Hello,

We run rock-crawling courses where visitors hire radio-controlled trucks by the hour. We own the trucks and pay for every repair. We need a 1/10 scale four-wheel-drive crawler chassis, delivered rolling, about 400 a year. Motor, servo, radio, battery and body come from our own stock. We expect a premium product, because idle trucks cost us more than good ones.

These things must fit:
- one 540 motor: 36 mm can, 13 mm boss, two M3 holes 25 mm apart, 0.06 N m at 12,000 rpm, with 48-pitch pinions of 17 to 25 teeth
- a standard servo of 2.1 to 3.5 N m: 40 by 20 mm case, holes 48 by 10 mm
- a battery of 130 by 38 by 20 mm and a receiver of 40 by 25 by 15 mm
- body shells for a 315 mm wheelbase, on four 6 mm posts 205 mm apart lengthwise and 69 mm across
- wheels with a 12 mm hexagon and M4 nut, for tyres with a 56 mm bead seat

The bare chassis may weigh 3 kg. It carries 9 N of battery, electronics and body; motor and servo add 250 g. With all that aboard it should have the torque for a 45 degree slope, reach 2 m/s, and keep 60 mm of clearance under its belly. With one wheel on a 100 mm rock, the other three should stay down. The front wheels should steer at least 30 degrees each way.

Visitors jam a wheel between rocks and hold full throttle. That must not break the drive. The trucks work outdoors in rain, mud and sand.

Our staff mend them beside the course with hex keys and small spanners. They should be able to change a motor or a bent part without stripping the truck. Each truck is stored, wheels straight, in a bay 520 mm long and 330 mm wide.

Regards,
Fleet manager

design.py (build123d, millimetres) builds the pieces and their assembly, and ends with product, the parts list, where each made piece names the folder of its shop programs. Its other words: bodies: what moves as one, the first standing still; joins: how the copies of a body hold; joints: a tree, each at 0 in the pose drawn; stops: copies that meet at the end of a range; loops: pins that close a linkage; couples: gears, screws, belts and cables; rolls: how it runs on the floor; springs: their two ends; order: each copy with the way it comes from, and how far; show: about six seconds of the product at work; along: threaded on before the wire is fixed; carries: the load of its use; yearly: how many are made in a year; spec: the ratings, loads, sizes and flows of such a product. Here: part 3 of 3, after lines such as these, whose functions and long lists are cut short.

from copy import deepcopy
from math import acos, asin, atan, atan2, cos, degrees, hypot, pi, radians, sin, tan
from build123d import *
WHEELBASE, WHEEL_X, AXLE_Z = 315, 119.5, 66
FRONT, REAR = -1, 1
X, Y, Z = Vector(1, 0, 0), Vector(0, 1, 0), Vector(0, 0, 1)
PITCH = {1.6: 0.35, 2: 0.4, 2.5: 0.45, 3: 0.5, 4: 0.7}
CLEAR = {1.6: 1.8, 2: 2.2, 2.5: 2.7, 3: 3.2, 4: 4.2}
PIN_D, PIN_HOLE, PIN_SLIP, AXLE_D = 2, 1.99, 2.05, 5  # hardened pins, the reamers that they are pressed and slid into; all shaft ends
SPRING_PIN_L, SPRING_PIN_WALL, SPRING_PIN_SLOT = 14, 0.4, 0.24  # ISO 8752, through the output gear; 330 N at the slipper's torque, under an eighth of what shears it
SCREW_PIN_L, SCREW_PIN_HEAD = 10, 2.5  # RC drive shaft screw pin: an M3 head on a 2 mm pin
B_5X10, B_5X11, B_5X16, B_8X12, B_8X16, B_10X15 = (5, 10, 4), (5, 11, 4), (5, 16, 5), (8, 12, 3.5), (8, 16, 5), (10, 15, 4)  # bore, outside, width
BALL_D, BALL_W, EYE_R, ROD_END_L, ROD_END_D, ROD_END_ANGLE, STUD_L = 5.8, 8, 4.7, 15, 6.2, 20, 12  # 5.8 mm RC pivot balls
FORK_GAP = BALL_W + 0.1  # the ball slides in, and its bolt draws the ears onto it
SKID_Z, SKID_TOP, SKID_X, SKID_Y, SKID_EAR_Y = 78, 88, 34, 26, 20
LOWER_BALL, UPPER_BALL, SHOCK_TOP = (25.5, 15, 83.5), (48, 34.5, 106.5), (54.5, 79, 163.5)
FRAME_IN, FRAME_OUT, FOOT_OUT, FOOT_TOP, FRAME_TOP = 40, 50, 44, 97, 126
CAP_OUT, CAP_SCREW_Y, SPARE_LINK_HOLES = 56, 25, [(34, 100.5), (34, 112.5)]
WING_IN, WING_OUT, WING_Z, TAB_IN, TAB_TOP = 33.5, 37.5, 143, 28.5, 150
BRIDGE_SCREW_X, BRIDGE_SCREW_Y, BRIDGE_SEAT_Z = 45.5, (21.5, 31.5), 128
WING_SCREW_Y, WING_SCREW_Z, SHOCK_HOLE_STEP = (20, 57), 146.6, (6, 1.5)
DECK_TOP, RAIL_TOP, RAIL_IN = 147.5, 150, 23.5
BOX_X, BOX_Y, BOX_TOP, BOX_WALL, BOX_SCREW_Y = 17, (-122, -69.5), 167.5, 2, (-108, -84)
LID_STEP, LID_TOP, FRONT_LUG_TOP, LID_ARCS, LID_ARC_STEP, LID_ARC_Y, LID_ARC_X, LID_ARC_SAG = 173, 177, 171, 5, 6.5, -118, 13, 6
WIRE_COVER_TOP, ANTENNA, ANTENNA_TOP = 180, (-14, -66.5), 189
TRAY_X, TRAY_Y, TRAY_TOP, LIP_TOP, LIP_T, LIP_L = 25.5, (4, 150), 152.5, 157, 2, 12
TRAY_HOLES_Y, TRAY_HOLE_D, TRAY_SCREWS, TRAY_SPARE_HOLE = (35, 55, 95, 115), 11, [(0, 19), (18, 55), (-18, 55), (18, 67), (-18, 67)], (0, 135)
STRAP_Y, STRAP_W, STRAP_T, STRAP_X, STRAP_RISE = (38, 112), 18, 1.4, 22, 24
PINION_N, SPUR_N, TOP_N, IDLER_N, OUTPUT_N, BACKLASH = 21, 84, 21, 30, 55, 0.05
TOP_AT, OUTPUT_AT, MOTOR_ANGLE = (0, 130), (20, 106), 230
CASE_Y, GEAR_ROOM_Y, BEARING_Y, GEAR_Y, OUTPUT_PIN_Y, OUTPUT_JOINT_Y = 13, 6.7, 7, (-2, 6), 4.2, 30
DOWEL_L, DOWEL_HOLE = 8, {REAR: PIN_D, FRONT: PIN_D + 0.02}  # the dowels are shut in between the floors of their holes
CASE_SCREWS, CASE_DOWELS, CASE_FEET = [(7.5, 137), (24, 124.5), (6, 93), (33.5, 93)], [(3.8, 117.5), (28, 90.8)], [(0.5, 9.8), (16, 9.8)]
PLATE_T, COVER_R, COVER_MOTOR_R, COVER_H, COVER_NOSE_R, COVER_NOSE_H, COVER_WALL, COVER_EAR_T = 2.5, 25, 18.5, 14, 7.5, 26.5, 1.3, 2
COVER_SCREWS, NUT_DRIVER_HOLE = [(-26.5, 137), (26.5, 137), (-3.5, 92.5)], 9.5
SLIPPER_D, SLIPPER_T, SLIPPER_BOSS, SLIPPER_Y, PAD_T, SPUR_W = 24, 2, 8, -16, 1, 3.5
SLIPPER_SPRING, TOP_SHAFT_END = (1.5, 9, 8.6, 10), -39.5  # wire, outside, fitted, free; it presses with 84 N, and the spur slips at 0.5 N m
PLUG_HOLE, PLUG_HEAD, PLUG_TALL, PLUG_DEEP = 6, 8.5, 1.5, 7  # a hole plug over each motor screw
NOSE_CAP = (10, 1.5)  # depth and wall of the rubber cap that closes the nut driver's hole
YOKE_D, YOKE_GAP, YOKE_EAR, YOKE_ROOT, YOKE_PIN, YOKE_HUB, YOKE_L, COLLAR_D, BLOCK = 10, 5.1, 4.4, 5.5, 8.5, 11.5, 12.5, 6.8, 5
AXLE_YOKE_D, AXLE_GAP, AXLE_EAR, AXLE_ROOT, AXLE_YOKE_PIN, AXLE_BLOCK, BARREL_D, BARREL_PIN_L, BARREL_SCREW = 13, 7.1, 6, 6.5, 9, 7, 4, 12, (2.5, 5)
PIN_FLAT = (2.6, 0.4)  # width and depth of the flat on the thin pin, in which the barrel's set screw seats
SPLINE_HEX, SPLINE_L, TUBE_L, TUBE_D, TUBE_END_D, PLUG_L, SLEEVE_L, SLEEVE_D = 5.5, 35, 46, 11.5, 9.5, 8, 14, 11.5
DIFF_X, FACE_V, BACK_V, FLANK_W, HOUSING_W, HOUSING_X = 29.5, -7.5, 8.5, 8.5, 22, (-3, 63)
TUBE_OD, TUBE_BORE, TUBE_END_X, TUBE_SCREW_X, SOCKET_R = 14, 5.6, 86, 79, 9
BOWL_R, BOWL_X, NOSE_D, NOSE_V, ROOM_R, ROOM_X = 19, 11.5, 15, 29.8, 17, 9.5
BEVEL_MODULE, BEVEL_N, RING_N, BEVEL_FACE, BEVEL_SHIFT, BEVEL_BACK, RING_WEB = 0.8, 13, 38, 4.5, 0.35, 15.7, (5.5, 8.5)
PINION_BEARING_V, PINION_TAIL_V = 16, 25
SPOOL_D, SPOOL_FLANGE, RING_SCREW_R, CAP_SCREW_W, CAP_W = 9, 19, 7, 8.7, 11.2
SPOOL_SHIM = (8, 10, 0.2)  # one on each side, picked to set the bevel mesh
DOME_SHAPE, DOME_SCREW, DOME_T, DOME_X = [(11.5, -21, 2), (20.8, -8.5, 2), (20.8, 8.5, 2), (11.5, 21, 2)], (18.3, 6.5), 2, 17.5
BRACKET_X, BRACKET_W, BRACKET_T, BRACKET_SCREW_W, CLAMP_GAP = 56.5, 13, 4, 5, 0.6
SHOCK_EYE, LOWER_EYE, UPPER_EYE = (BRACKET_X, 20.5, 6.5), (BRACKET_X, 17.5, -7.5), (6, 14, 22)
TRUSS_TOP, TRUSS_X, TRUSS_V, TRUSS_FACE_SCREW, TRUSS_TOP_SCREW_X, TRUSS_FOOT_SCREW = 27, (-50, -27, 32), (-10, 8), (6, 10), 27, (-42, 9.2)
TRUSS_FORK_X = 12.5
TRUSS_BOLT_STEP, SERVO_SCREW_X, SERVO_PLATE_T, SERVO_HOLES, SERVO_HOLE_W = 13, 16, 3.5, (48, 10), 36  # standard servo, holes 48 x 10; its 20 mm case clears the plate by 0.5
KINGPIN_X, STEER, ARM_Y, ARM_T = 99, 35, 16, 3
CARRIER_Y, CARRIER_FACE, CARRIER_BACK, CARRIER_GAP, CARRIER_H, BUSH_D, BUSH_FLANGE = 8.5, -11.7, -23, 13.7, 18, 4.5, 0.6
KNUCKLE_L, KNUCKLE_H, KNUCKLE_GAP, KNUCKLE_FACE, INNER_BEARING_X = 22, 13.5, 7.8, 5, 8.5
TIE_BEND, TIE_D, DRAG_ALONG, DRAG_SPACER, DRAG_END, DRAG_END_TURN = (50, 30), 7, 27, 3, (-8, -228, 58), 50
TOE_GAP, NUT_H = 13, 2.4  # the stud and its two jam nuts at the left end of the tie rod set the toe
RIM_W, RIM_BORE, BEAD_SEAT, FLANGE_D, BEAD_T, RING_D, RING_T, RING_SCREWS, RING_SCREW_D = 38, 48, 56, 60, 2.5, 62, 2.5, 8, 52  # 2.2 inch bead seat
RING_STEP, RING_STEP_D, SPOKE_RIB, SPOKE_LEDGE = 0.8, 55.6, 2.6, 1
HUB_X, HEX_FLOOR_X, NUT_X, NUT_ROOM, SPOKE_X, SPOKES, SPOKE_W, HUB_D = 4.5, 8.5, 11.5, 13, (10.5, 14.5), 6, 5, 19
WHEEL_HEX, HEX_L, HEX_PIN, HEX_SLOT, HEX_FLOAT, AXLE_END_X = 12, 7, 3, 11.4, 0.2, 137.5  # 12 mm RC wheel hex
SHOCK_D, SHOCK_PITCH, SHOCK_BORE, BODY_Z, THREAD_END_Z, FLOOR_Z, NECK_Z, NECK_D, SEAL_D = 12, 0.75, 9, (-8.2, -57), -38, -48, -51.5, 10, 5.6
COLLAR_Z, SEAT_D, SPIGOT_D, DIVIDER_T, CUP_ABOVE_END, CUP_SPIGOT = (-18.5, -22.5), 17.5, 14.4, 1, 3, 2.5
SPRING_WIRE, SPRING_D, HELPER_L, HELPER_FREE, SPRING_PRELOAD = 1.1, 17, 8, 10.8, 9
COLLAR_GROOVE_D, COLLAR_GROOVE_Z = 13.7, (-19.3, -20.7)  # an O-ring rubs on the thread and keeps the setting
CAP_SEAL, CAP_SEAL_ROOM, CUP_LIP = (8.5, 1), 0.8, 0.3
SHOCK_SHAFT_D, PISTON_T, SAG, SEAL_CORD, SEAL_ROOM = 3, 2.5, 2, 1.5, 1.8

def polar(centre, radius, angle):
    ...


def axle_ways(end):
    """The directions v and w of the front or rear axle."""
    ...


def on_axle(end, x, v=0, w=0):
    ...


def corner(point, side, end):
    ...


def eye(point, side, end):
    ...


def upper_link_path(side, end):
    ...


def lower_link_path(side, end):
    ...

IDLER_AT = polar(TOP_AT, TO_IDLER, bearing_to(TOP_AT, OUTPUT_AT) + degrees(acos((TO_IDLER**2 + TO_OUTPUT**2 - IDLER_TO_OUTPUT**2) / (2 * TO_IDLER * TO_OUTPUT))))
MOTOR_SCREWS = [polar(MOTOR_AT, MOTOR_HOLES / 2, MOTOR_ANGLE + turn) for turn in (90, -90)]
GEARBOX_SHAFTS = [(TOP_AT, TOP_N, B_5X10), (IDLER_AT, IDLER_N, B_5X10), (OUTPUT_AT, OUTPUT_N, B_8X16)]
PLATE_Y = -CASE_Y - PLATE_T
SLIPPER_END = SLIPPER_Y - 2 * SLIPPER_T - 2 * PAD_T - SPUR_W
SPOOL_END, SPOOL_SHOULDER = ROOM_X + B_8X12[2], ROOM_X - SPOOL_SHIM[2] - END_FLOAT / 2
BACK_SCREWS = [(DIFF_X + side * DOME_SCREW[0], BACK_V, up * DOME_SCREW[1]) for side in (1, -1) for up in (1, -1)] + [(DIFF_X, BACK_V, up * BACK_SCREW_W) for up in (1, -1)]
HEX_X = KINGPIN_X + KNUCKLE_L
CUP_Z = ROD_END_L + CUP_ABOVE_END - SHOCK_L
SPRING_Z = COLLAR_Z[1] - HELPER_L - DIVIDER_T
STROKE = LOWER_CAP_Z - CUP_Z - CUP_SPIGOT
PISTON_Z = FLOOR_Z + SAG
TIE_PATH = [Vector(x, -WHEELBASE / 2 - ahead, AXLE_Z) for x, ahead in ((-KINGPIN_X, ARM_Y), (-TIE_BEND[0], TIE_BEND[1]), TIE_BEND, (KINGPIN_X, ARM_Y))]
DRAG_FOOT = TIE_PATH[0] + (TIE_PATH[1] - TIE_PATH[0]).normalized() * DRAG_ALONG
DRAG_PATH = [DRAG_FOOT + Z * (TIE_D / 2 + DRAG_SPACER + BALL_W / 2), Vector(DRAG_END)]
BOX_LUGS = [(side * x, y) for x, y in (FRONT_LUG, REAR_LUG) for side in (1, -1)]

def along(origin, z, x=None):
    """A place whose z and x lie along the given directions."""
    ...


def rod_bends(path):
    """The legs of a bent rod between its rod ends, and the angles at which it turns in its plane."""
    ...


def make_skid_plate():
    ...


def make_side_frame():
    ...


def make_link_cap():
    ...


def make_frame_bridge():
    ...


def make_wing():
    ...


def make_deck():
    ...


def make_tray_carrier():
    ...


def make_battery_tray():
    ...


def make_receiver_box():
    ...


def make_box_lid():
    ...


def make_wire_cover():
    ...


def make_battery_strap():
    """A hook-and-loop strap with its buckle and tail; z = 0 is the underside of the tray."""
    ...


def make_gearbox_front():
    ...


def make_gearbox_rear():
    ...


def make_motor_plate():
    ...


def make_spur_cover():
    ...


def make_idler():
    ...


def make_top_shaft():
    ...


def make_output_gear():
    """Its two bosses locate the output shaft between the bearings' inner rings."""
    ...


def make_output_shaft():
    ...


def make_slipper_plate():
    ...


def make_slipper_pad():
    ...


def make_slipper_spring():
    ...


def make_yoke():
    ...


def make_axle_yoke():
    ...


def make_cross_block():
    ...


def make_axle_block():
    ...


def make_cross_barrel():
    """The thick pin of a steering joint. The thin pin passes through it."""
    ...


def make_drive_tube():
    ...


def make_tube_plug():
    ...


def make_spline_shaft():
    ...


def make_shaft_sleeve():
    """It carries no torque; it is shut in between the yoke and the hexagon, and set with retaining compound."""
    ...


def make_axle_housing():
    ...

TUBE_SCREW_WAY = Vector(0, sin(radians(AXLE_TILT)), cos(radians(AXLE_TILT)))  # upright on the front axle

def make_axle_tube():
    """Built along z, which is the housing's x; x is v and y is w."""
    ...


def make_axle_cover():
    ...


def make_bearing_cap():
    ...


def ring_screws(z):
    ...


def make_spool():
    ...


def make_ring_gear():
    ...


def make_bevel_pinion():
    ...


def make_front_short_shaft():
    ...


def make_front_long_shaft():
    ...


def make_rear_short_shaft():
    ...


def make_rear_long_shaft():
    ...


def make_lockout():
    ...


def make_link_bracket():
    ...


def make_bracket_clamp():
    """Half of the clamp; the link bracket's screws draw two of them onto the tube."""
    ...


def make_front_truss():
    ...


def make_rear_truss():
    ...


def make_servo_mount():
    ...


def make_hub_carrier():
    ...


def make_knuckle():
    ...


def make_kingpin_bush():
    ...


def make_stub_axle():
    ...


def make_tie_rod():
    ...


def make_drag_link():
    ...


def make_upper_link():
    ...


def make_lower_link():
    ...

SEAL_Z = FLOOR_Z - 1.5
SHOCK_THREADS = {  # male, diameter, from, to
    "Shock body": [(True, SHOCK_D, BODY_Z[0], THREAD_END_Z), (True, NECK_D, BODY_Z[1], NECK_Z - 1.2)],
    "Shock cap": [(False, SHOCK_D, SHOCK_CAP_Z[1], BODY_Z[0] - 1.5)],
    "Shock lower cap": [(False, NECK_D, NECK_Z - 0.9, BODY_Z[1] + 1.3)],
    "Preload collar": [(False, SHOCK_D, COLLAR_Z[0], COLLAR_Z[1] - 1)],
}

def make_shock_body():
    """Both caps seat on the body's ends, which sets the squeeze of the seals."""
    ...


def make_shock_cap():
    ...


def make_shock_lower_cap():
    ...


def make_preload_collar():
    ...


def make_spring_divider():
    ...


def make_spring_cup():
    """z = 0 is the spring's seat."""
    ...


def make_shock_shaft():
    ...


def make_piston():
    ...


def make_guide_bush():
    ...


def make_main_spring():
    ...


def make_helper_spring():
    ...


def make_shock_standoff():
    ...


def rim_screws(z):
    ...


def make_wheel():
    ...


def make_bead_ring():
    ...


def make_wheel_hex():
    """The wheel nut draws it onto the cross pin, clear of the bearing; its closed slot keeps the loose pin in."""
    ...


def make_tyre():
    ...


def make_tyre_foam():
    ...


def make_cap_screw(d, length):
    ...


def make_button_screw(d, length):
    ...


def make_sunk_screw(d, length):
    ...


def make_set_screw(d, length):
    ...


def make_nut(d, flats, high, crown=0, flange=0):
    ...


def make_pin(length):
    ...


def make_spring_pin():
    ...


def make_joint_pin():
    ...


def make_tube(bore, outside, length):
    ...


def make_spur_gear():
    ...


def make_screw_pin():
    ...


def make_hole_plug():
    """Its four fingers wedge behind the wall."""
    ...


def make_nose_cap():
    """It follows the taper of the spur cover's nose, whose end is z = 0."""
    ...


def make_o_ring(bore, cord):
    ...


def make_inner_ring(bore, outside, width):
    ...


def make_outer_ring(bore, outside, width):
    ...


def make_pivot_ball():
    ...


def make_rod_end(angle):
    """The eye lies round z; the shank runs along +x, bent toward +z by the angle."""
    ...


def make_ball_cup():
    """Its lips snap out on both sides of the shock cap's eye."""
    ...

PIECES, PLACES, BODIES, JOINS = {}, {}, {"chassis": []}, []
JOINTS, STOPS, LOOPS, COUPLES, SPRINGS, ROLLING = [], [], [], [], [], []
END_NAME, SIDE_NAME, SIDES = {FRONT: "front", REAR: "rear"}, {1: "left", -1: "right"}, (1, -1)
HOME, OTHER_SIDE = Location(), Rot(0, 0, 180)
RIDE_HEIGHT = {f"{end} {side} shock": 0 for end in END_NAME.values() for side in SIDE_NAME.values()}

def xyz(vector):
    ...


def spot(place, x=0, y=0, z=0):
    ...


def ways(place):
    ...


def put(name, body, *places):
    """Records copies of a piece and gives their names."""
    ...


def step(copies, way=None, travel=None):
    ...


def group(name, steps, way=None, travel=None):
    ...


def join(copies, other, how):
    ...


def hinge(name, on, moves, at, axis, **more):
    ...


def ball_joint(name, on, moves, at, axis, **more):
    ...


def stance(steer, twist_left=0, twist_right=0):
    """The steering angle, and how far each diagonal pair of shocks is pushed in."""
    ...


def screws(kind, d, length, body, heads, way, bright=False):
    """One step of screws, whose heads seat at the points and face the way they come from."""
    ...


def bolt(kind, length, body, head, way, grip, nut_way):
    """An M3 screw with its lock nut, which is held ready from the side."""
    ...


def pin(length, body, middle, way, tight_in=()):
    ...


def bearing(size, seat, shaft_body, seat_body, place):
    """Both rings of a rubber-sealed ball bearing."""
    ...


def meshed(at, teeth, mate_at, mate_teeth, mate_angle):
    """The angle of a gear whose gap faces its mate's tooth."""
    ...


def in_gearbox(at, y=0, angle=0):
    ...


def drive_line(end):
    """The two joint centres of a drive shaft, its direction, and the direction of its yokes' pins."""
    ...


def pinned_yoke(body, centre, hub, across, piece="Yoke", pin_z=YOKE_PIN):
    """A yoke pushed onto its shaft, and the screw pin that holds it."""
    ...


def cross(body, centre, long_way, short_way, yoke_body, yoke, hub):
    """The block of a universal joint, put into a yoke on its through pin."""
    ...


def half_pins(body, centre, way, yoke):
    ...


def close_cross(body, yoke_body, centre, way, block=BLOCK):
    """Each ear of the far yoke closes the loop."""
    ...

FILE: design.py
def gearbox():
    idler_angle = meshed(IDLER_AT, IDLER_N, OUTPUT_AT, OUTPUT_N, 0)
    top_angle = meshed(TOP_AT, TOP_N, IDLER_AT, IDLER_N, idler_angle)
    top = lambda y: in_gearbox(TOP_AT, y, top_angle)
    shafts = ("top shaft", "idler", "output")
    rear, front = put("Gearbox rear", "chassis", HOME), put("Gearbox front", "chassis", HOME)
    seats = lambda half, end: [s for body, ((x, z), _, size) in zip(shafts, GEARBOX_SHAFTS) for s in step(bearing(size, half, body, "chassis", along((x, end * BEARING_Y, z), Y * end)), -Y * end, 14)]
    output, idler, top_shaft = put("Output gear", "output", in_gearbox(OUTPUT_AT)), put("Idler", "idler", in_gearbox(IDLER_AT, 0, idler_angle)), put("Top shaft", "top shaft", top(0))
    steps = step(rear) + seats(rear, REAR)
    for x, z in CASE_DOWELS:
        steps += pin(DOWEL_L, "chassis", Vector(x, 0.1, z), -Y, rear)
    output_shaft = put("Output shaft", "output", in_gearbox(OUTPUT_AT))
    spring_pin = join(put("Spring pin", "output", along(spot(in_gearbox(OUTPUT_AT), z=-OUTPUT_PIN_Y), X, Z)), output + output_shaft, "press")
    steps += group("output shaft", step(output_shaft) + step(output, -Y, 32) + step(spring_pin, X, SPRING_PIN_L + 1), -Y, 26)
    steps += step(idler, -Y, 18) + step(top_shaft, -Y, 18) + group("gearbox front", step(front) + seats(front, FRONT), -Y, 42)
    steps += step(put("Motor plate", "chassis", HOME), -Y, 28) + screws("Countersunk", 3, 25, "chassis", [(x, PLATE_Y, z) for x, z in CASE_SCREWS[:3]], -Y)
    steps += screws("Cap", 3, 20, "chassis", [(x, -CASE_Y, z) for x, z in CASE_SCREWS[3:]], -Y)

    # The spur is held by the friction of its pads alone, and is listed with the top shaft
    spur, washer_y = put("Spur gear", "top shaft", top(SLIPPER_Y - SLIPPER_T - PAD_T)), SLIPPER_END - SLIPPER_SPRING[2]
    for copies in (put("Slipper plate", "top shaft", top(SLIPPER_Y)), put("Slipper pad", "top shaft", top(SLIPPER_Y - SLIPPER_T)), spur, put("Slipper pad", "top shaft", top(SLIPPER_END + SLIPPER_T + PAD_T)),
                   put("Slipper plate", "top shaft", top(SLIPPER_END) * Rot(180, 0, 0)), put("Slipper spring", "top shaft", top(SLIPPER_END)), put("Slipper washer", "top shaft", top(washer_y)), put("Lock nut M3", "top shaft", top(washer_y - 0.8))):
        steps += step(copies, -Y, 25)
    SPRINGS.append({"copy": "Slipper spring-1", "from": ["top shaft", xyz(spot(top(SLIPPER_END)))], "to": ["top shaft", xyz(spot(top(washer_y)))]})

    cover = put("Spur cover", "chassis", HOME)
    steps += step(cover, -Y, 26) + screws("Cap", 2, 4, "chassis", [(x, PLATE_Y - COVER_EAR_T, z) for x, z in COVER_SCREWS], -Y)
    steps += step(join(put("Hole plug", "chassis", *[in_gearbox(at, PLATE_Y - COVER_H) for at in MOTOR_SCREWS]), cover, "snap"), -Y, PLUG_DEEP + 1)
    steps += step(join(put("Nose cap", "chassis", in_gearbox(TOP_AT, PLATE_Y - COVER_NOSE_H)), cover, "press"), -Y, NOSE_CAP[0] + 1)

    for name, at in zip(shafts, (TOP_AT, IDLER_AT, OUTPUT_AT)):
        hinge(name, "chassis", name, (at[0], 0, at[1]), -Y)
    JOINTS[-1]["after"] = stance(0)
    for follows, drive, ratio, between in (("idler", "output", OUTPUT_N / IDLER_N, idler + output), ("top shaft", "idler", IDLER_N / TOP_N, top_shaft + idler)):
        COUPLES.append({"follows": follows, "drive": drive, "ratio": -ratio, "between": between})

    for end, name in END_NAME.items():
        a, b, way, across = drive_line(end)
        tube_body, tube_at = f"{name} drive tube", along(a + way * YOKE_L, way, across)
        yoke, more = pinned_yoke("output", a, -Y * end, X)
        steps += more + cross(f"{name} upper cross", a, X, across, "output", yoke, -Y * end)
        tube, plug = put("Drive tube", tube_body, tube_at), put("Tube plug", tube_body, tube_at)
        yoke, more = pinned_yoke(tube_body, a, way, across)
        steps += group(tube_body, step(tube) + step(plug, -way, 9) + pin(10, tube_body, spot(tube_at, z=PLUG_L / 2), ways(tube_at)[1], plug) + more, way, 8) + half_pins(tube_body, a, across, yoke)
        hinge(f"{name} upper cross", "output", f"{name} upper cross", a, X)
        hinge(tube_body, f"{name} upper cross", tube_body, a, across)
    return steps


def steering_corner(side, shaft, across):
    """A hub carrier, the jointed half shaft and the knuckle."""
    name, out, centre = f"front {SIDE_NAME[side]}", X * side, on_axle(FRONT, side * KINGPIN_X)
    knuckle_body, wheel_body, at, stub_way = f"{name} knuckle", f"{name} wheel", along(centre, Z * side, out), across.cross(X)
    carrier, knuckle, stub = put("Hub carrier", "front axle", at), put("Knuckle", knuckle_body, at), put("Stub axle", wheel_body, along(centre, out, stub_way))
    steps = step(carrier, out, 12)
    for up in (Z, -Z):
        steps += screws("Button", 3, 6, "front axle", [on_axle(FRONT, side * TUBE_SCREW_X) + up * SOCKET_R], up)
    cross_body = f"{name} cross"
    shaft_steps = step(shaft) + pinned_yoke("front spool", centre, -out, across, "Axle yoke", AXLE_YOKE_PIN)[1]
    shaft_steps += step(put("Axle block", cross_body, along(centre, out, across)), out, 8) + step(put("Cross barrel", cross_body, along(centre, across, stub_way)), across, AXLE_YOKE_D + 1)
    shaft_steps += step(stub, out, 10) + step(put("Joint pin", cross_body, along(centre, stub_way, across)), stub_way, AXLE_YOKE_D + 1)
    shaft_steps += screws("Set", *BARREL_SCREW, cross_body, [centre + across * (PIN_D / 2 - PIN_FLAT[1] + BARREL_SCREW[1])], across)
    steps += group(f"{name} half shaft", shaft_steps, out, 135)
    seats = step(bearing(B_10X15, knuckle, wheel_body, knuckle_body, along(centre + out * INNER_BEARING_X, out)), -out, 18)
    seats += step(bearing(B_5X11, knuckle, wheel_body, knuckle_body, along(centre + out * KNUCKLE_L, -out)), out, 6)
    steps += group(knuckle_body, step(knuckle) + seats, out, 45)
    for up in (Z, -Z):
        steps += step(put("Kingpin bush", knuckle_body, along(centre, up)), up, 6) + screws("Button", 3, 10, knuckle_body, [centre + up * (CARRIER_H + 0.1 + BUSH_FLANGE)], up)
    steer = "steer" if side == -1 else knuckle_body
    hinge(steer, "front axle", knuckle_body, centre, Z, range=[-STEER, STEER], after=RIDE_HEIGHT)
    STOPS.append({"joint": steer, "at": -side * STEER, "between": knuckle + carrier})
    hinge(cross_body, "front spool", cross_body, centre, across)
    hinge(wheel_body, knuckle_body, wheel_body, centre, X)
    close_cross(cross_body, wheel_body, centre, stub_way, AXLE_BLOCK)
    return steps


def rear_corner(side, shaft, screw_way):
    """A straight half shaft and the lockout that carries its outer bearing."""
    out = X * side
    at = along(on_axle(REAR, 0), out, screw_way)
    lockout, steps = put("Lockout", "rear axle", at), step(shaft, out, 120)
    steps += group(f"{SIDE_NAME[side]} lockout", step(lockout) + step(bearing(B_5X11, lockout, "rear spool", "rear axle", at * Pos(0, 0, HEX_X - B_5X11[2])), -out, 48), out, 65)
    for up in (screw_way, -screw_way):
        steps += screws("Button", 3, 6, "rear axle", [spot(at, z=TUBE_SCREW_X) + up * SOCKET_R], up)
    return steps


def spool_way(end):
    """The x of the spool and its half shafts: in front a tooth of the ring gear faces the pinion, behind a gap."""
    return axle_ways(end)[0].rotate(Axis.X, 180 / RING_N if end == FRONT else 0)


def axle(end):
    name, (v, w) = END_NAME[end], axle_ways(end)
    body, spool_body, pinion_body, spline_body = (f"{name} {part}" for part in ("axle", "spool", "pinion", "spline"))
    at, apex, square = along(on_axle(end, 0), X.cross(v), X), on_axle(end, DIFF_X), lambda x: along(on_axle(end, x), w, v.cross(w))
    gears, spool_at = at * Pos(DIFF_X, 0, 0), along(apex, -X * end, spool_way(end))
    housing, tube = put("Axle housing", body, at), put("Axle tube", body, at * along((0, 0, 0), X, -Y * end))
    steps = step(housing) + step(join(tube, housing, "press"), -X, 22)
    for side, seat in ((1, housing), (-1, tube)):
        steps += step(bearing(B_5X10, seat, spool_body, body, along(on_axle(end, side * TUBE_END_X), -X * side)), X * side, 6)
    for size, reach, way, travel in ((B_5X11, PINION_TAIL_V, v, 6), (B_5X16, PINION_BEARING_V, -v, 38)):
        steps += step(bearing(size, housing, pinion_body, body, along(apex + v * reach, v)), way, travel)
    pinion, ring, spool = put("Bevel pinion", pinion_body, along(apex, v, X)), put("Ring gear", spool_body, spool_at), put("Spool", spool_body, spool_at)
    parts = step(spool) + step(ring, -X * end, 9) + screws("Cap", 2, 5, spool_body, [spot(spool_at, *p) for p in ring_screws(RING_WEB[0] - 2)], X * end)
    for side in SIDES:
        parts += step(put("Spool shim", spool_body, along(apex + X * side * SPOOL_SHOULDER, X * side)), X * side, 5)
        parts += step(bearing(B_8X12, [], spool_body, body, along(apex + X * side * ROOM_X, X * side)), X * side, 5)
    steps += step(pinion, -v, 46) + group(spool_body, parts, -v, 26) + step(put("Bearing cap", body, gears, gears * Rot(0, 180, 0)), -v, 9)
    steps += screws("Cap", 2, 8, body, [on_axle(end, DIFF_X + side * (SPOOL_END - 1.1), -4, up * CAP_SCREW_W) for side in SIDES for up in SIDES], -v)
    steps += step(put("Axle cover", body, gears), -v, 12)
    steps += screws("Cap", 2, 5, body, [on_axle(end, DIFF_X + side * DOME_SCREW[0], FACE_V - DOME_T, up * DOME_SCREW[1]) for side in SIDES for up in SIDES], -v, True)
    steps += screws("Cap", 2, 4, body, [spot(at, *p) for p in BACK_SCREWS], v, True)
    steps += screws("Set", 3, 4, body, [on_axle(end, TRUSS_TOP_SCREW_X, 0, -HOUSING_W)], -w)  # the drain plug goes in flush, with thread sealant
    steps += step(put(f"{name.capitalize()} truss", body, along(on_axle(end, 0), w, X)), w, 25)
    steps += screws("Countersunk", 3, 10, body, [on_axle(end, TRUSS_TOP_SCREW_X, 0, TRUSS_TOP)], w) + screws("Cap", 2.5, 6, body, [on_axle(end, TRUSS_FOOT_SCREW[0], 0, TRUSS_FOOT_SCREW[1])], w)
    steps += screws("Button", 2.5, 8, body, [on_axle(end, TRUSS_FACE_SCREW[0], TRUSS_V[0], TRUSS_FACE_SCREW[1])], -v)
    for turned, way in ((HOME, -v), (OTHER_SIDE, v)):
        steps += step(put("Bracket clamp", body, square(-BRACKET_X) * turned), way, 9)
    steps += step(put("Link bracket", body, square(BRACKET_X), square(-BRACKET_X)), v, 8)
    steps += screws("Cap", 2.5, 20, body, [on_axle(end, side * BRACKET_X, FACE_V, up * BRACKET_SCREW_W) for side in SIDES for up in SIDES], -v)
    for side, length in ((1, "short"), (-1, "long")):
        shaft = put(f"{name.capitalize()} {length} shaft", spool_body, along(on_axle(end, 0), X * side, spool_way(end)))
        steps += steering_corner(side, shaft, spool_way(end)) if end == FRONT else rear_corner(side, shaft, v * TUBE_SCREW_WAY.Y + X.cross(v) * TUBE_SCREW_WAY.Z)

    a, b, way, across = drive_line(end)
    spline_at = along(b - way * YOKE_L, -way, across)
    yoke, more = pinned_yoke(pinion_body, b, -v, X)
    steps += more + cross(f"{name} lower cross", b, X, across, pinion_body, yoke, -v)
    spline = put("Spline shaft", spline_body, spline_at)
    yoke, more = pinned_yoke(spline_body, b, -way, across)
    steps += group(spline_body, step(spline) + step(join(put("Shaft sleeve", spline_body, spline_at), spline, "glue"), way, 23) + more, -way, 8) + half_pins(spline_body, b, across, yoke)

    hinge(pinion_body, body, pinion_body, apex, v * end)
    hinge(spool_body, body, spool_body, apex, X)
    COUPLES.append({"follows": spool_body, "drive": pinion_body, "ratio": BEVEL_N / RING_N, "between": ring + pinion})
    JOINTS.append({"name": spline_body, "type": "slide", "on": f"{name} drive tube", "moves": spline_body, "at": xyz(b), "axis": xyz(way)})
    hinge(f"{name} lower cross", spline_body, f"{name} lower cross", b, across)
    close_cross(f"{name} lower cross", pinion_body, b, X)
    return group(body, steps, way, 32)


def rod_end(body, holder, centre, shank, bore, angle=0):
    """A rod end with its ball; the ball's bore lies along its screw."""
    name, shank = "Angled rod end" if angle else "Rod end", shank.normalized()
    bore = bore if bore.dot(shank) >= 0 else -bore
    side, c, s = (bore - shank * bore.dot(shank)).normalized(), cos(radians(angle)), sin(radians(angle))
    return put(name, body, along(centre, shank * s + side * c, shank * c - side * s)) + put(f"{name} ball", holder, along(centre, bore))


def link(piece, body, path, holders, bores, angle=0, toe=0):
    """The steps that screw a rod end onto each end of a rod; toe: the length of stud that stays free at the far end, between two jam nuts."""
    first, second = path[1] - path[0], path[2] - path[1] if len(path) > 2 else Z
    steps = step(put(piece, body, along(path[0] + first.normalized() * ROD_END_L, first.cross(second), first)))
    for centre, toward, holder, bore, free in zip((path[0], path[-1]), (path[1], path[-2]), holders, bores, (0, toe)):
        out = (centre - toward).normalized()
        tip = centre - out * (ROD_END_L - STUD_L / 2)
        steps += step(put("Toe stud", body, along(tip, out)), out, STUD_L + free + 1) if free else screws("Set", 3, STUD_L, body, [tip], out)
        for inward in (free, NUT_H) if free else ():
            steps += step(put("Jam nut", body, along(centre - out * (ROD_END_L + inward), out)), out, inward + STUD_L / 2 + 1)
        steps += step(rod_end(body, holder, centre, -out, bore, angle), out, 7)
    return steps


def suspension_link(level, side, end):
    body, axle_body = f"{END_NAME[end]} {SIDE_NAME[side]} {level} link", f"{END_NAME[end]} axle"
    path, angle = (upper_link_path(side, end), ROD_END_ANGLE) if level == "upper" else (lower_link_path(side, end), 0)
    ball_joint(body, "chassis", body, path[0], path[-1] - path[0])
    if (level, side) == ("lower", 1):
        ball_joint(axle_body, body, axle_body, path[-1], path[-1] - path[0])
    else:
        LOOPS.append({"type": "ball", "between": [body, axle_body], "at": xyz(path[-1])})
    return [{"group": body, "steps": link(f"{level.capitalize()} link", body, path, ("chassis", axle_body), (X, X), angle)}], [f"@{body}"]


def frames_and_links():
    steps = []
    for side, turned in ((1, HOME), (-1, OTHER_SIDE)):
        out = X * side
        steps += step(put("Side frame", "chassis", turned), out, 20)
        for end, name in END_NAME.items():
            v, w = axle_ways(end)
            built, copies = suspension_link("lower", side, end)
            steps += built + step(copies, -w, 20) + screws("Countersunk", 3, 30, "chassis", [corner((FOOT_OUT, *LOWER_BALL[1:]), side, end)], out)
            steps += bolt("Cap", 18, f"{name} axle", eye(LOWER_EYE, side, end) + out * BRACKET_W / 2, out, BRACKET_W, -w)
            built, copies = suspension_link("upper", side, end)
            steps += built + [{"put": copies, "path": [[0, 0, 5], [0, end * 8, 6], [0, 0, 25]]}]
        steps += step(put("Link cap", "chassis", turned, turned * Pos(0, 0, 2 * UPPER_BALL[2]) * Rot(180, 0, 0)), out, 8)
        steps += screws("Countersunk", 3, 16, "chassis", [corner((CAP_OUT, y, UPPER_BALL[2]), side, end) for y in (UPPER_BALL[1], CAP_SCREW_Y) for end in END_NAME], out)
        steps += step(put("Frame bridge", "chassis", turned), out, 25)
        steps += screws("Cap", 2.5, 6, "chassis", [corner((BRIDGE_SCREW_X, y, BRIDGE_SEAT_Z), side, end) for y in BRIDGE_SCREW_Y for end in END_NAME], Z)
    for end, name in END_NAME.items():
        steps += bolt("Button", 30, f"{name} axle", on_axle(end, TRUSS_FORK_X, *UPPER_EYE[1:]), X, 2 * TRUSS_FORK_X, axle_ways(end)[1])
    return steps


def upper_works():
    box = step(put("Receiver box", "chassis", HOME), Z, 5) + screws("Countersunk", 3, 6, "chassis", [(0, y, DECK_TOP + BOX_WALL + 0.5) for y in BOX_SCREW_Y], Z)
    box += step(put("Box lid", "chassis", HOME), Z, 5) + screws("Button", 2.5, 8, "chassis", [(x, y, FRONT_LUG_TOP) for x, y in BOX_LUGS[:2]], Z, True)
    box += step(put("Wire cover", "chassis", HOME), Z, 6) + screws("Button", 2.5, 16, "chassis", [(x, y, WIRE_COVER_TOP) for x, y in BOX_LUGS[2:]], Z, True)
    tray = put("Battery tray", "chassis", HOME)
    steps = step(put("Deck", "chassis", HOME), Z, 10) + step(put("Tray carrier", "chassis", HOME), Z, 10)
    for side, turned in ((1, HOME), (-1, OTHER_SIDE)):
        steps += step(put("Wing", "chassis", turned), X * side, 15)
        steps += screws("Countersunk", 2.5, 14, "chassis", [corner((WING_OUT, y, WING_SCREW_Z), side, end) for y in WING_SCREW_Y for end in END_NAME], X * side)
    steps += step(tray, Z, 35) + screws("Countersunk", 2.5, 8, "chassis", [(x, y, TRAY_TOP) for x, y in TRAY_SCREWS], Z)
    steps += [{"put": put("Battery strap", "chassis", *[Pos(0, y, RAIL_TOP) for y in STRAP_Y]), "in_place": "threaded"}]
    return steps + box

def steering_linkage():
    up, knuckles, foot = axle_ways(FRONT)[1], ("front right knuckle", "front left knuckle"), DRAG_PATH[0]
    steps = step(put("Servo mount", "front axle", along(on_axle(FRONT, 0), up, X)), up, 6)
    steps += screws("Countersunk", 3, 8, "front axle", [on_axle(FRONT, side * SERVO_SCREW_X, 0, TRUSS_TOP + SERVO_PLATE_T) for side in SIDES], up)
    steps += screws("Cap", 3, 4, "rear axle", [on_axle(REAR, side * SERVO_SCREW_X, 0, TRUSS_TOP) for side in SIDES], axle_ways(REAR)[1], True)
    steps += group("tie rod", link("Tie rod", "tie rod", TIE_PATH, knuckles, (Z, Z), toe=TOE_GAP), -Y, 15)
    for body, centre in zip(knuckles, (TIE_PATH[0], TIE_PATH[-1])):
        steps += bolt("Button", 20, body, centre + Z * (FORK_GAP / 2 + ARM_T), Z, FORK_GAP + 2 * ARM_T, -Y)
    run = DRAG_PATH[1] - foot
    free_bore = run.cross(Z).cross(run).normalized().rotate(Axis((0, 0, 0), run), DRAG_END_TURN)
    steps += step(put("Spacer", "tie rod", Pos(DRAG_FOOT + Z * TIE_D / 2)), Z, 5) + group("drag link", link("Drag link", "drag link", DRAG_PATH, ("tie rod", "servo ball"), (Z, free_bore)), Z, 10)
    steps += screws("Button", 3, BALL_W + DRAG_SPACER + TIE_D, "tie rod", [foot + Z * BALL_W / 2], Z)
    ball_joint("tie rod", knuckles[0], "tie rod", TIE_PATH[0], Z)
    JOINTS[-1]["range"]["turn"] = [-40, 40]
    LOOPS.append({"type": "ball", "between": ["tie rod", knuckles[1]], "at": xyz(TIE_PATH[-1])})
    ball_joint("drag link", "tie rod", "drag link", foot, Z, slack=True)  # its free end waits for the horn of the owner's servo
    ball_joint("servo ball", "drag link", "servo ball", DRAG_PATH[1], free_bore, slack=True)
    return steps


def shock(side, end):
    name, axle_body, out = f"{END_NAME[end]} {SIDE_NAME[side]} shock", f"{END_NAME[end]} axle", X * side
    body, shaft_body, top, low = f"{name} body", f"{name} shaft", corner(SHOCK_TOP, side, end), eye(SHOCK_EYE, side, end)
    up = (top - low).normalized()
    at = lambda z=0: along(top + up * z, up, X)
    tube, cap, lower_cap = (put(piece, body, at()) for piece in ("Shock body", "Shock cap", "Shock lower cap"))
    piston, cup, spring = put("Piston", shaft_body, at(PISTON_Z)), put("Spring cup", shaft_body, at(CUP_Z)), put("Main spring", body, at(CUP_Z))
    steps = step(tube) + group(shaft_body, step(put("Shock shaft", shaft_body, at())) + step(piston, up, 6) + step(put("Nut M2", shaft_body, at(PISTON_Z + PISTON_T)), up, 4), up, 90)
    # The collar is screwed up or down to set the ride height, and helper spring and divider yield with the main spring; all are listed with the shock's body
    steps += group(f"{name} collar", step(put("Preload collar", body, at())) + step(put("Collar ring", body, at(sum(COLLAR_GROOVE_Z) / 2)), up, 3), up, 16)
    for copies in (put("Helper spring", body, at(COLLAR_Z[1] - HELPER_L)), put("Spring divider", body, at(SPRING_Z))):
        steps += step(copies, -up, 76)
    for copies in (put("Shaft seal", body, at(SEAL_Z - SEAL_ROOM / 2)), put("Guide bush", body, at(BODY_Z[1] + SEAL_ROOM)), put("Shaft seal", body, at(BODY_Z[1] + SEAL_ROOM / 2)), lower_cap):
        steps += step(copies, -up, 50)
    steps += step(put("Cap seal", body, at(BODY_Z[0] - CAP_SEAL_ROOM / 2)), up, 3) + step(cap, up, 7)  # over 30 weight silicone oil, and 0.5 cm3 of air that makes room for the shaft
    steps += step(join(put("Ball cup", body, at() * Rot(0, 90, 0)), cap, "snap") + put("Cup ball", "chassis", along(top, X)), ways(at())[0], 8)
    steps += step(spring, -up, 66) + step(cup, -up, 13) + step(rod_end(shaft_body, axle_body, low, up, X), -up, 10)
    ball_joint(body, "chassis", body, top, up)
    JOINTS.append({"name": name, "type": "slide", "on": body, "moves": shaft_body, "at": xyz(top), "axis": xyz(up), "range": [-SAG, round(STROKE, 2)], "lifted": True})  # a rock under one wheel lifts and tilts the chassis
    STOPS.extend([{"joint": name, "at": -SAG, "between": piston + tube}, {"joint": name, "at": round(STROKE, 2), "between": cup + lower_cap}])
    LOOPS.append({"type": "ball", "between": [shaft_body, axle_body], "at": xyz(low)})
    SPRINGS.append({"copy": spring[0], "from": [shaft_body, xyz(top + up * CUP_Z)], "to": [body, xyz(top + up * SPRING_Z)]})
    v, w = axle_ways(end)
    steps = group(name, steps, w, 14) + bolt("Cap", 18, axle_body, low + out * BRACKET_W / 2, out, BRACKET_W, w)
    return steps + step(put("Shock standoff", "chassis", along((side * WING_OUT, top.Y, top.Z), out)), Z, 15) + screws("Button", 3, 25, "chassis", [top + out * BALL_W / 2], out, True)


def wheel(side, end):
    name, out = f"{END_NAME[end]} {SIDE_NAME[side]} wheel", X * side
    body, across = (name, spool_way(end).cross(X)) if end == FRONT else ("rear spool", spool_way(end))
    at = along(on_axle(end, side * WHEEL_X), out, across)
    tyre, rim_copy, hub = put("Tyre", body, at), put("Wheel", body, at), put("Wheel hex", body, along(on_axle(end, side * HEX_X), out, across))
    parts = step(rim_copy) + step(put("Tyre foam", body, at), out, 45) + [{"put": tyre, "in_place": "opened"}]  # the beads are stretched over foam and rim
    for ring, face in (("Outer bead ring", at), ("Inner bead ring", at * Rot(180, 0, 0))):
        parts += step(put(ring, body, face * Pos(0, 0, RIM_W / 2)), ways(face)[2], 10) + screws("Cap", 1.6, 5, body, [spot(face, *p) for p in rim_screws(RIM_W / 2 + RING_T - RING_STEP)], ways(face)[2], True)
    steps = pin(10, body, on_axle(end, side * (HEX_X + HEX_PIN)), across) + step(hub, out, 18)
    if end == REAR:
        ROLLING.append([body, tyre[0]])
    return steps + group(name, parts, out, 50) + step(put("Wheel nut", body, at * Pos(0, 0, NUT_X)), out, 8)


CORNERS = [(side, end) for end in END_NAME for side in SIDES]
ORDER = group("gearbox", gearbox()) + step(put("Skid plate", "chassis", HOME), -Z, 10)
ORDER += screws("Countersunk", 3, 16, "chassis", [(x, end * y, SKID_Z) for x, y in CASE_FEET for end in END_NAME], -Z)
ORDER += axle(FRONT) + axle(REAR) + frames_and_links() + steering_linkage() + upper_works()
ORDER += [s for fit in (shock, wheel) for side, end in CORNERS for s in fit(side, end)]

ALLOY, GEAR_STEEL = "aluminium 6061-T6", "case-hardening steel 16MnCr5"
SHAFT_STEEL = "alloy steel 42CrMo4"  # the bar comes quenched and tempered, with a yield of 900 MPa
GUNMETAL, TITANIUM, BLACK = "#5c5546 metal", "#8f8778 metal", "#19191b metal"
MADE = {
    (ALLOY, "aluminium"): ["Side frame", "Link cap", "Frame bridge", "Wing", "Receiver box", "Gearbox front", "Gearbox rear", "Slipper plate", "Drive tube", "Shaft sleeve", "Axle cover", "Bearing cap", "Front truss", "Rear truss",
                           "Shock standoff", "Wheel", "Outer bead ring", "Wheel hex"],
    (ALLOY, GUNMETAL): ["Skid plate", "Deck", "Tray carrier", "Battery tray", "Box lid", "Wire cover", "Shock body"],
    (ALLOY, TITANIUM): ["Upper link", "Lower link", "Inner bead ring"],
    (ALLOY, BLACK): ["Motor plate", "Axle housing", "Axle tube", "Lockout", "Link bracket", "Bracket clamp", "Servo mount", "Hub carrier", "Knuckle", "Tie rod", "Drag link", "Shock cap", "Shock lower cap", "Preload collar",
                     "Spring divider", "Spring cup"],
    (SHAFT_STEEL, "blackened steel"): ["Yoke", "Cross block", "Axle yoke", "Axle block", "Cross barrel", "Tube plug", "Spline shaft", "Output shaft", "Spool", "Front short shaft", "Front long shaft", "Rear short shaft", "Rear long shaft", "Stub axle"],
    (GEAR_STEEL, "blackened steel"): ["Top shaft", "Idler", "Output gear"],
    (GEAR_STEEL, "steel"): ["Ring gear", "Bevel pinion"],
    ("stainless steel 303", "gold"): ["Shock shaft"],
    ("brass C360", "brass"): ["Kingpin bush"],
    ("acetal (POM)", "white plastic"): ["Piston", "Guide bush"],
    ("phenolic laminate", "brown plastic"): ["Slipper pad"],
    ("spring steel", "light grey paint"): ["Main spring", "Helper spring"],
    ("spring steel", "red paint"): ["Slipper spring"],
    ("PC", "clear"): ["Spur cover"],
    ("rubber NR", "black rubber"): ["Tyre"],
    ("foam", "grey foam"): ["Tyre foam"],
}
for (material, finish), names in MADE.items():
    for name in names:
        PIECES[name] = {"folder": "bead_ring" if "bead ring" in name else name.lower().replace(" ", "_"), "material": material, "finish": finish}
for name, threads in SHOCK_THREADS.items():
    PIECES[name]["threads"] = [{"male": male, "d": d, "pitch": SHOCK_PITCH, "from": [0, 0, start], "to": [0, 0, stop]} for male, d, start, stop in threads]
for name, angle, sold_as in (("Rod end", 0, "M3 nylon rod end with 5.8 mm pivot ball"), ("Angled rod end", ROD_END_ANGLE, "M3 nylon rod end, angled 20 degrees, with 5.8 mm pivot ball")):
    mouth, floor = ([u, 0, v] for u, v in (polar((0, 0), reach, angle) for reach in (ROD_END_L, ROD_END_L - STUD_L / 2 - 0.8)))
    PIECES[name] = {"bought": sold_as, "material": "PA6", "finish": "black plastic", "grams": 0.5, "threads": [{"male": False, "d": 3, "pitch": PITCH[3], "from": mouth, "to": floor}]}
    PIECES[f"{name} ball"] = {"bought": sold_as, "material": "steel", "finish": "zinc steel", "grams": 0.7}
PIECES["Tie rod"]["threads"] = [{"male": False, "d": 3, "pitch": PITCH[3], "from": [DRAG_ALONG - ROD_END_L, 0, TIE_D / 2], "to": [DRAG_ALONG - ROD_END_L, 0, -TIE_D / 2]}]
DRAG_L = rod_bends(DRAG_PATH)[0][0]
PIECES["Drag link"]["threads"] = [{"male": False, "d": 3, "pitch": PITCH[3], "from": [x, 0, 0], "to": [x + way * (STUD_L / 2 + 1), 0, 0]} for x, way in ((0, 1), (DRAG_L, -1))]
BALL_CUP = "nylon shock eye bush with 5.8 mm pivot ball"
PIECES.update({
    "Ball cup": {"bought": BALL_CUP, "material": "PA6", "finish": "black plastic", "grams": 0.1},
    "Cup ball": {"bought": BALL_CUP, "material": "steel", "finish": "zinc steel", "grams": 0.7},
    "Battery strap": {"bought": "hook-and-loop battery strap 18 x 200 with buckle", "material": "fabric", "finish": "black fabric", "grams": 3},
    "Wheel nut": {"bought": "serrated flange nut M4, class 8, zinc plated", "material": "steel, class 8", "finish": "zinc steel", "grams": 1.46, "threads": [{"male": False, "d": 4, "pitch": PITCH[4], "from": [0, 0, 0], "to": [0, 0, 4.6]}]},
    "Spur gear": {"bought": f"RC slipper spur gear, 48 pitch, {SPUR_N} teeth, {SLIPPER_BOSS} mm bore, hardened steel", "material": "case-hardened steel, 58 HRC", "finish": "blackened steel", "grams": 36},
    "Slipper washer": {"bought": "large or penny washer ISO7093 M3, 9 x 0.8, zinc steel", "material": "steel", "finish": "zinc steel", "grams": 0.35},
    "Spacer": {"bought": "aluminium round spacer M3 x 3, plain, outside 6", "material": "aluminium", "finish": BLACK, "grams": 0.16},
    "Spool shim": {"bought": "RC differential shim {} x {} x {}, steel".format(*SPOOL_SHIM), "material": "steel", "finish": "steel", "grams": 0.04},
    "Screw pin": {"bought": f"RC drive shaft screw pin M3 x {PIN_D} x {SCREW_PIN_L}, hardened", "material": "hardened steel, 45 HRC", "finish": "blackened steel", "grams": 0.3,
                  "threads": [{"male": True, "d": 3, "pitch": PITCH[3], "from": [0, 0, 0], "to": [0, 0, -SCREW_PIN_HEAD]}]},
    "Spring pin": {"bought": f"slotted spring pin ISO 8752 {PIN_D} x {SPRING_PIN_L}, heavy duty, 2.82 kN", "material": "spring steel", "finish": "oiled spring steel", "grams": 0.21, "flexible": True},
    "Joint pin": {"bought": f"RC CVD joint pin {PIN_D} x {BARREL_PIN_L} with flat, hardened", "material": "hardened steel, 60 HRC", "finish": "ground steel", "grams": 0.28},
    "Hole plug": {"bought": f"hole plug {PLUG_HOLE} mm, flat head {PLUG_HEAD}, panel 0.8 to 2.5", "material": "PA66", "finish": "black plastic", "grams": 0.21},
    "Nose cap": {"bought": f"rubber end cap for {2 * COVER_NOSE_R:.0f} mm tube, {NOSE_CAP[0]} mm deep", "material": "rubber NBR", "finish": "black rubber", "grams": 1.4},
    "Lock nut M3": {"bought": "ISO10511 M3", "finish": "zinc steel"},
    # The toe stud is hardened, as the crank of the tie rod loads it in bending.
    "Toe stud": {"bought": f"RC link stud M3 x {STUD_L + TOE_GAP} with hexagon socket, class 45H", "material": "hardened steel, 45 HRC", "finish": "blackened steel", "grams": 1.05,
                 "threads": [{"male": True, "d": 3, "pitch": PITCH[3], "from": [0, 0, 0], "to": [0, 0, -STUD_L - TOE_GAP]}]},
    "Jam nut": {"bought": "ISO4032 M3", "finish": "zinc steel"},
    "Nut M2": {"bought": "ISO4032 M2"},
    "Cap seal": {"bought": "ORING {}x{}".format(*CAP_SEAL), "material": "rubber NBR"},
    "Collar ring": {"bought": f"ORING {SHOCK_D}x1", "material": "rubber NBR"},
    "Shaft seal": {"bought": f"ORING 3x{SEAL_CORD}", "material": "rubber NBR"},
})


def placed(name, piece):
    return [place * piece for place in PLACES[name]]


product = {
    "name": "1/10 billet aluminium 4WD scale crawler chassis",
    "yearly": 400,
    "pieces": PIECES,
    "bodies": BODIES,
    "joins": JOINS,
    "joints": JOINTS,
    "stops": STOPS,
    "loops": LOOPS,
    "couples": COUPLES,
    "springs": SPRINGS,
    "rolls": {"along": [0, -1, 0], "wheels": ROLLING, "driven_by": "rear spool"},
    # Sold as a rolling chassis, with no drives, cables or boards: the owner fits motor, pinion, servo, speed controller, radio and battery.
    # The gearing is 30.6 : 1 from a 21-tooth pinion of 48 pitch. A 540 motor at 0.06 N m and 12000 rpm gives 1.56 N m at the wheels, which takes 3.4 kg up 45 degrees, and 2.7 m/s.
    "carries": [{"on": ["Battery tray-1"], "newtons": 9}],
    # Screws that enter metal, and the pistons' nuts, go in with medium thread locker; bolts have lock nuts, and the nylon rod ends lock on their studs.
    # The spur cover's three screws go in dry and only snug, to 0.04 N m, as its ears are polycarbonate.
    "order": ORDER,
    "show": [{"move": {"output": turned, **stance(*pose)}, "seconds": seconds, "steady": True} for turned, pose, seconds in (
        (540, (0,), 1), (810, (30,), 0.6), (1260, (-30,), 1), (1710, (0, 20, 9), 1.2), (2160, (0, 9, 20), 1.2), (2520, (0,), 1))],
    "spec": {"size": [445, 292, None], "grams": 2590},
}

if __name__ == "__main__":
    assembly = Compound(children=[
        *placed("Gearbox rear", make_gearbox_rear()),  # Gearbox rear
        *placed("Gearbox front", make_gearbox_front()),  # Gearbox front
        *placed("Output gear", make_output_gear()),  # Output gear
        *placed("Idler", make_idler()),  # Idler
        *placed("Top shaft", make_top_shaft()),  # Top shaft
        *placed("Output shaft", make_output_shaft()),  # Output shaft
        *placed("Motor plate", make_motor_plate()),  # Motor plate
        *placed("Spur gear", make_spur_gear()),  # Spur gear
        *placed("Slipper plate", make_slipper_plate()),  # Slipper plate
        *placed("Slipper pad", make_slipper_pad()),  # Slipper pad
        *placed("Slipper spring", make_slipper_spring()),  # Slipper spring
        *placed("Spur cover", make_spur_cover()),  # Spur cover
        *placed("Yoke", make_yoke()),  # Yoke
        *placed("Cross block", make_cross_block()),  # Cross block
        *placed("Drive tube", make_drive_tube()),  # Drive tube
        *placed("Tube plug", make_tube_plug()),  # Tube plug
        *placed("Skid plate", make_skid_plate()),  # Skid plate
        *placed("Axle housing", make_axle_housing()),  # Axle housing
        *placed("Axle tube", make_axle_tube()),  # Axle tube
        *placed("Bevel pinion", make_bevel_pinion()),  # Bevel pinion
        *placed("Ring gear", make_ring_gear()),  # Ring gear
        *placed("Spool", make_spool()),  # Spool
        *placed("Bearing cap", make_bearing_cap()),  # Bearing cap
        *placed("Axle cover", make_axle_cover()),  # Axle cover
        *placed("Front truss", make_front_truss()),  # Front truss
        *placed("Bracket clamp", make_bracket_clamp()),  # Bracket clamp
        *placed("Link bracket", make_link_bracket()),  # Link bracket
        *placed("Front short shaft", make_front_short_shaft()),  # Front short shaft
        *placed("Hub carrier", make_hub_carrier()),  # Hub carrier
        *placed("Knuckle", make_knuckle()),  # Knuckle
        *placed("Stub axle", make_stub_axle()),  # Stub axle
        *placed("Axle yoke", make_axle_yoke()),  # Axle yoke
        *placed("Axle block", make_axle_block()),  # Axle block
        *placed("Cross barrel", make_cross_barrel()),  # Cross barrel
        *placed("Kingpin bush", make_kingpin_bush()),  # Kingpin bush
        *placed("Front long shaft", make_front_long_shaft()),  # Front long shaft
        *placed("Spline shaft", make_spline_shaft()),  # Spline shaft
        *placed("Shaft sleeve", make_shaft_sleeve()),  # Shaft sleeve
        *placed("Rear truss", make_rear_truss()),  # Rear truss
        *placed("Rear short shaft", make_rear_short_shaft()),  # Rear short shaft
        *placed("Lockout", make_lockout()),  # Lockout
        *placed("Rear long shaft", make_rear_long_shaft()),  # Rear long shaft
        *placed("Side frame", make_side_frame()),  # Side frame
        *placed("Lower link", make_lower_link()),  # Lower link
        *placed("Upper link", make_upper_link()),  # Upper link
        *placed("Link cap", make_link_cap()),  # Link cap
        *placed("Frame bridge", make_frame_bridge()),  # Frame bridge
        *placed("Servo mount", make_servo_mount()),  # Servo mount
        *placed("Tie rod", make_tie_rod()),  # Tie rod
        *placed("Drag link", make_drag_link()),  # Drag link
        *placed("Receiver box", make_receiver_box()),  # Receiver box
        *placed("Box lid", make_box_lid()),  # Box lid
        *placed("Wire cover", make_wire_cover()),  # Wire cover
        *placed("Battery tray", make_battery_tray()),  # Battery tray
        *placed("Deck", make_deck()),  # Deck
        *placed("Tray carrier", make_tray_carrier()),  # Tray carrier
        *placed("Wing", make_wing()),  # Wing
        *placed("Shock body", make_shock_body()),  # Shock body
        *placed("Shock cap", make_shock_cap()),  # Shock cap
        *placed("Shock lower cap", make_shock_lower_cap()),  # Shock lower cap
        *placed("Piston", make_piston()),  # Piston
        *placed("Spring cup", make_spring_cup()),  # Spring cup
        *placed("Main spring", make_main_spring()),  # Main spring
        *placed("Shock shaft", make_shock_shaft()),  # Shock shaft
        *placed("Preload collar", make_preload_collar()),  # Preload collar
        *placed("Helper spring", make_helper_spring()),  # Helper spring
        *placed("Spring divider", make_spring_divider()),  # Spring divider
        *placed("Guide bush", make_guide_bush()),  # Guide bush
        *placed("Shock standoff", make_shock_standoff()),  # Shock standoff
        *placed("Tyre", make_tyre()),  # Tyre
        *placed("Wheel", make_wheel()),  # Wheel
        *placed("Wheel hex", make_wheel_hex()),  # Wheel hex
        *placed("Tyre foam", make_tyre_foam()),  # Tyre foam
        *placed("Outer bead ring", make_bead_ring()),  # Outer bead ring
        *placed("Inner bead ring", make_bead_ring()),  # Inner bead ring
        *placed("Angled rod end", make_rod_end(ROD_END_ANGLE)),  # Angled rod end
        *placed("Angled rod end ball", make_pivot_ball()),  # Angled rod end ball
        *placed("Ball cup", make_ball_cup()),  # Ball cup
        *placed("Battery strap", make_battery_strap()),  # Battery strap
        *placed("Bearing 10x15x4 inner", make_inner_ring(*B_10X15)),  # Bearing 10x15x4 inner
        *placed("Bearing 10x15x4 outer", make_outer_ring(*B_10X15)),  # Bearing 10x15x4 outer
        *placed("Bearing 5x10x4 inner", make_inner_ring(*B_5X10)),  # Bearing 5x10x4 inner
        *placed("Bearing 5x10x4 outer", make_outer_ring(*B_5X10)),  # Bearing 5x10x4 outer
        *placed("Bearing 5x11x4 inner", make_inner_ring(*B_5X11)),  # Bearing 5x11x4 inner
        *placed("Bearing 5x11x4 outer", make_outer_ring(*B_5X11)),  # Bearing 5x11x4 outer
        *placed("Bearing 5x16x5 inner", make_inner_ring(*B_5X16)),  # Bearing 5x16x5 inner
        *placed("Bearing 5x16x5 outer", make_outer_ring(*B_5X16)),  # Bearing 5x16x5 outer
        *placed("Bearing 8x12x3.5 inner", make_inner_ring(*B_8X12)),  # Bearing 8x12x3.5 inner
        *placed("Bearing 8x12x3.5 outer", make_outer_ring(*B_8X12)),  # Bearing 8x12x3.5 outer
        *placed("Bearing 8x16x5 inner", make_inner_ring(*B_8X16)),  # Bearing 8x16x5 inner
        *placed("Bearing 8x16x5 outer", make_outer_ring(*B_8X16)),  # Bearing 8x16x5 outer
        *placed("Button screw M2.5x16 bright", make_button_screw(2.5, 16)),  # Button screw M2.5x16 bright
        *placed("Button screw M2.5x8", make_button_screw(2.5, 8)),  # Button screw M2.5x8
        *placed("Button screw M2.5x8 bright", make_button_screw(2.5, 8)),  # Button screw M2.5x8 bright
        *placed("Button screw M3x10", make_button_screw(3, 10)),  # Button screw M3x10
        *placed("Button screw M3x18", make_button_screw(3, 18)),  # Button screw M3x18
        *placed("Button screw M3x20", make_button_screw(3, 20)),  # Button screw M3x20
        *placed("Button screw M3x25 bright", make_button_screw(3, 25)),  # Button screw M3x25 bright
        *placed("Button screw M3x30", make_button_screw(3, 30)),  # Button screw M3x30
        *placed("Button screw M3x6", make_button_screw(3, 6)),  # Button screw M3x6
        *placed("Cap screw M1.6x5 bright", make_cap_screw(1.6, 5)),  # Cap screw M1.6x5 bright
        *placed("Cap screw M2.5x20", make_cap_screw(2.5, 20)),  # Cap screw M2.5x20
        *placed("Cap screw M2.5x6", make_cap_screw(2.5, 6)),  # Cap screw M2.5x6
        *placed("Cap screw M2x4", make_cap_screw(2, 4)),  # Cap screw M2x4
        *placed("Cap screw M2x4 bright", make_cap_screw(2, 4)),  # Cap screw M2x4 bright
        *placed("Cap screw M2x5", make_cap_screw(2, 5)),  # Cap screw M2x5
        *placed("Cap screw M2x5 bright", make_cap_screw(2, 5)),  # Cap screw M2x5 bright
        *placed("Cap screw M2x8", make_cap_screw(2, 8)),  # Cap screw M2x8
        *placed("Cap screw M3x18", make_cap_screw(3, 18)),  # Cap screw M3x18
        *placed("Cap screw M3x20", make_cap_screw(3, 20)),  # Cap screw M3x20
        *placed("Cap screw M3x4 bright", make_cap_screw(3, 4)),  # Cap screw M3x4 bright
        *placed("Cap seal", make_o_ring(*CAP_SEAL)),  # Cap seal
        *placed("Collar ring", make_o_ring(SHOCK_D, 1)),  # Collar ring
        *placed("Countersunk screw M2.5x14", make_sunk_screw(2.5, 14)),  # Countersunk screw M2.5x14
        *placed("Countersunk screw M2.5x8", make_sunk_screw(2.5, 8)),  # Countersunk screw M2.5x8
        *placed("Countersunk screw M3x10", make_sunk_screw(3, 10)),  # Countersunk screw M3x10
        *placed("Countersunk screw M3x16", make_sunk_screw(3, 16)),  # Countersunk screw M3x16
        *placed("Countersunk screw M3x25", make_sunk_screw(3, 25)),  # Countersunk screw M3x25
        *placed("Countersunk screw M3x30", make_sunk_screw(3, 30)),  # Countersunk screw M3x30
        *placed("Countersunk screw M3x6", make_sunk_screw(3, 6)),  # Countersunk screw M3x6
        *placed("Countersunk screw M3x8", make_sunk_screw(3, 8)),  # Countersunk screw M3x8
        *placed("Cup ball", make_pivot_ball()),  # Cup ball
        *placed("Hole plug", make_hole_plug()),  # Hole plug
        *placed("Jam nut", make_nut(3, 5.5, NUT_H)),  # Jam nut
        *placed("Joint pin", make_joint_pin()),  # Joint pin
        *placed("Lock nut M3", make_nut(3, 5.5, 2.4, crown=1.6)),  # Lock nut M3
        *placed("Nose cap", make_nose_cap()),  # Nose cap
        *placed("Nut M2", make_nut(2, 4, 1.6)),  # Nut M2
        *placed("Pin 2x10", make_pin(10)),  # Pin 2x10
        *placed("Pin 2x4", make_pin(4)),  # Pin 2x4
        *placed("Pin 2x8", make_pin(8)),  # Pin 2x8
        *placed("Rod end", make_rod_end(0)),  # Rod end
        *placed("Rod end ball", make_pivot_ball()),  # Rod end ball
        *placed("Screw pin", make_screw_pin()),  # Screw pin
        *placed("Set screw M2.5x5", make_set_screw(*BARREL_SCREW)),  # Set screw M2.5x5
        *placed("Set screw M3x12", make_set_screw(3, 12)),  # Set screw M3x12
        *placed("Set screw M3x4", make_set_screw(3, 4)),  # Set screw M3x4
        *placed("Shaft seal", make_o_ring(3, SEAL_CORD)),  # Shaft seal
        *placed("Slipper washer", make_tube(CLEAR[3], 9, 0.8)),  # Slipper washer
        *placed("Spacer", make_tube(CLEAR[3], 6, DRAG_SPACER)),  # Spacer
        *placed("Spool shim", make_tube(*SPOOL_SHIM)),  # Spool shim
        *placed("Spring pin", make_spring_pin()),  # Spring pin
        *placed("Toe stud", make_set_screw(3, STUD_L + TOE_GAP)),  # Toe stud
        *placed("Wheel nut", make_nut(4, 7, 4.6, flange=10)),  # Wheel nut
    ])
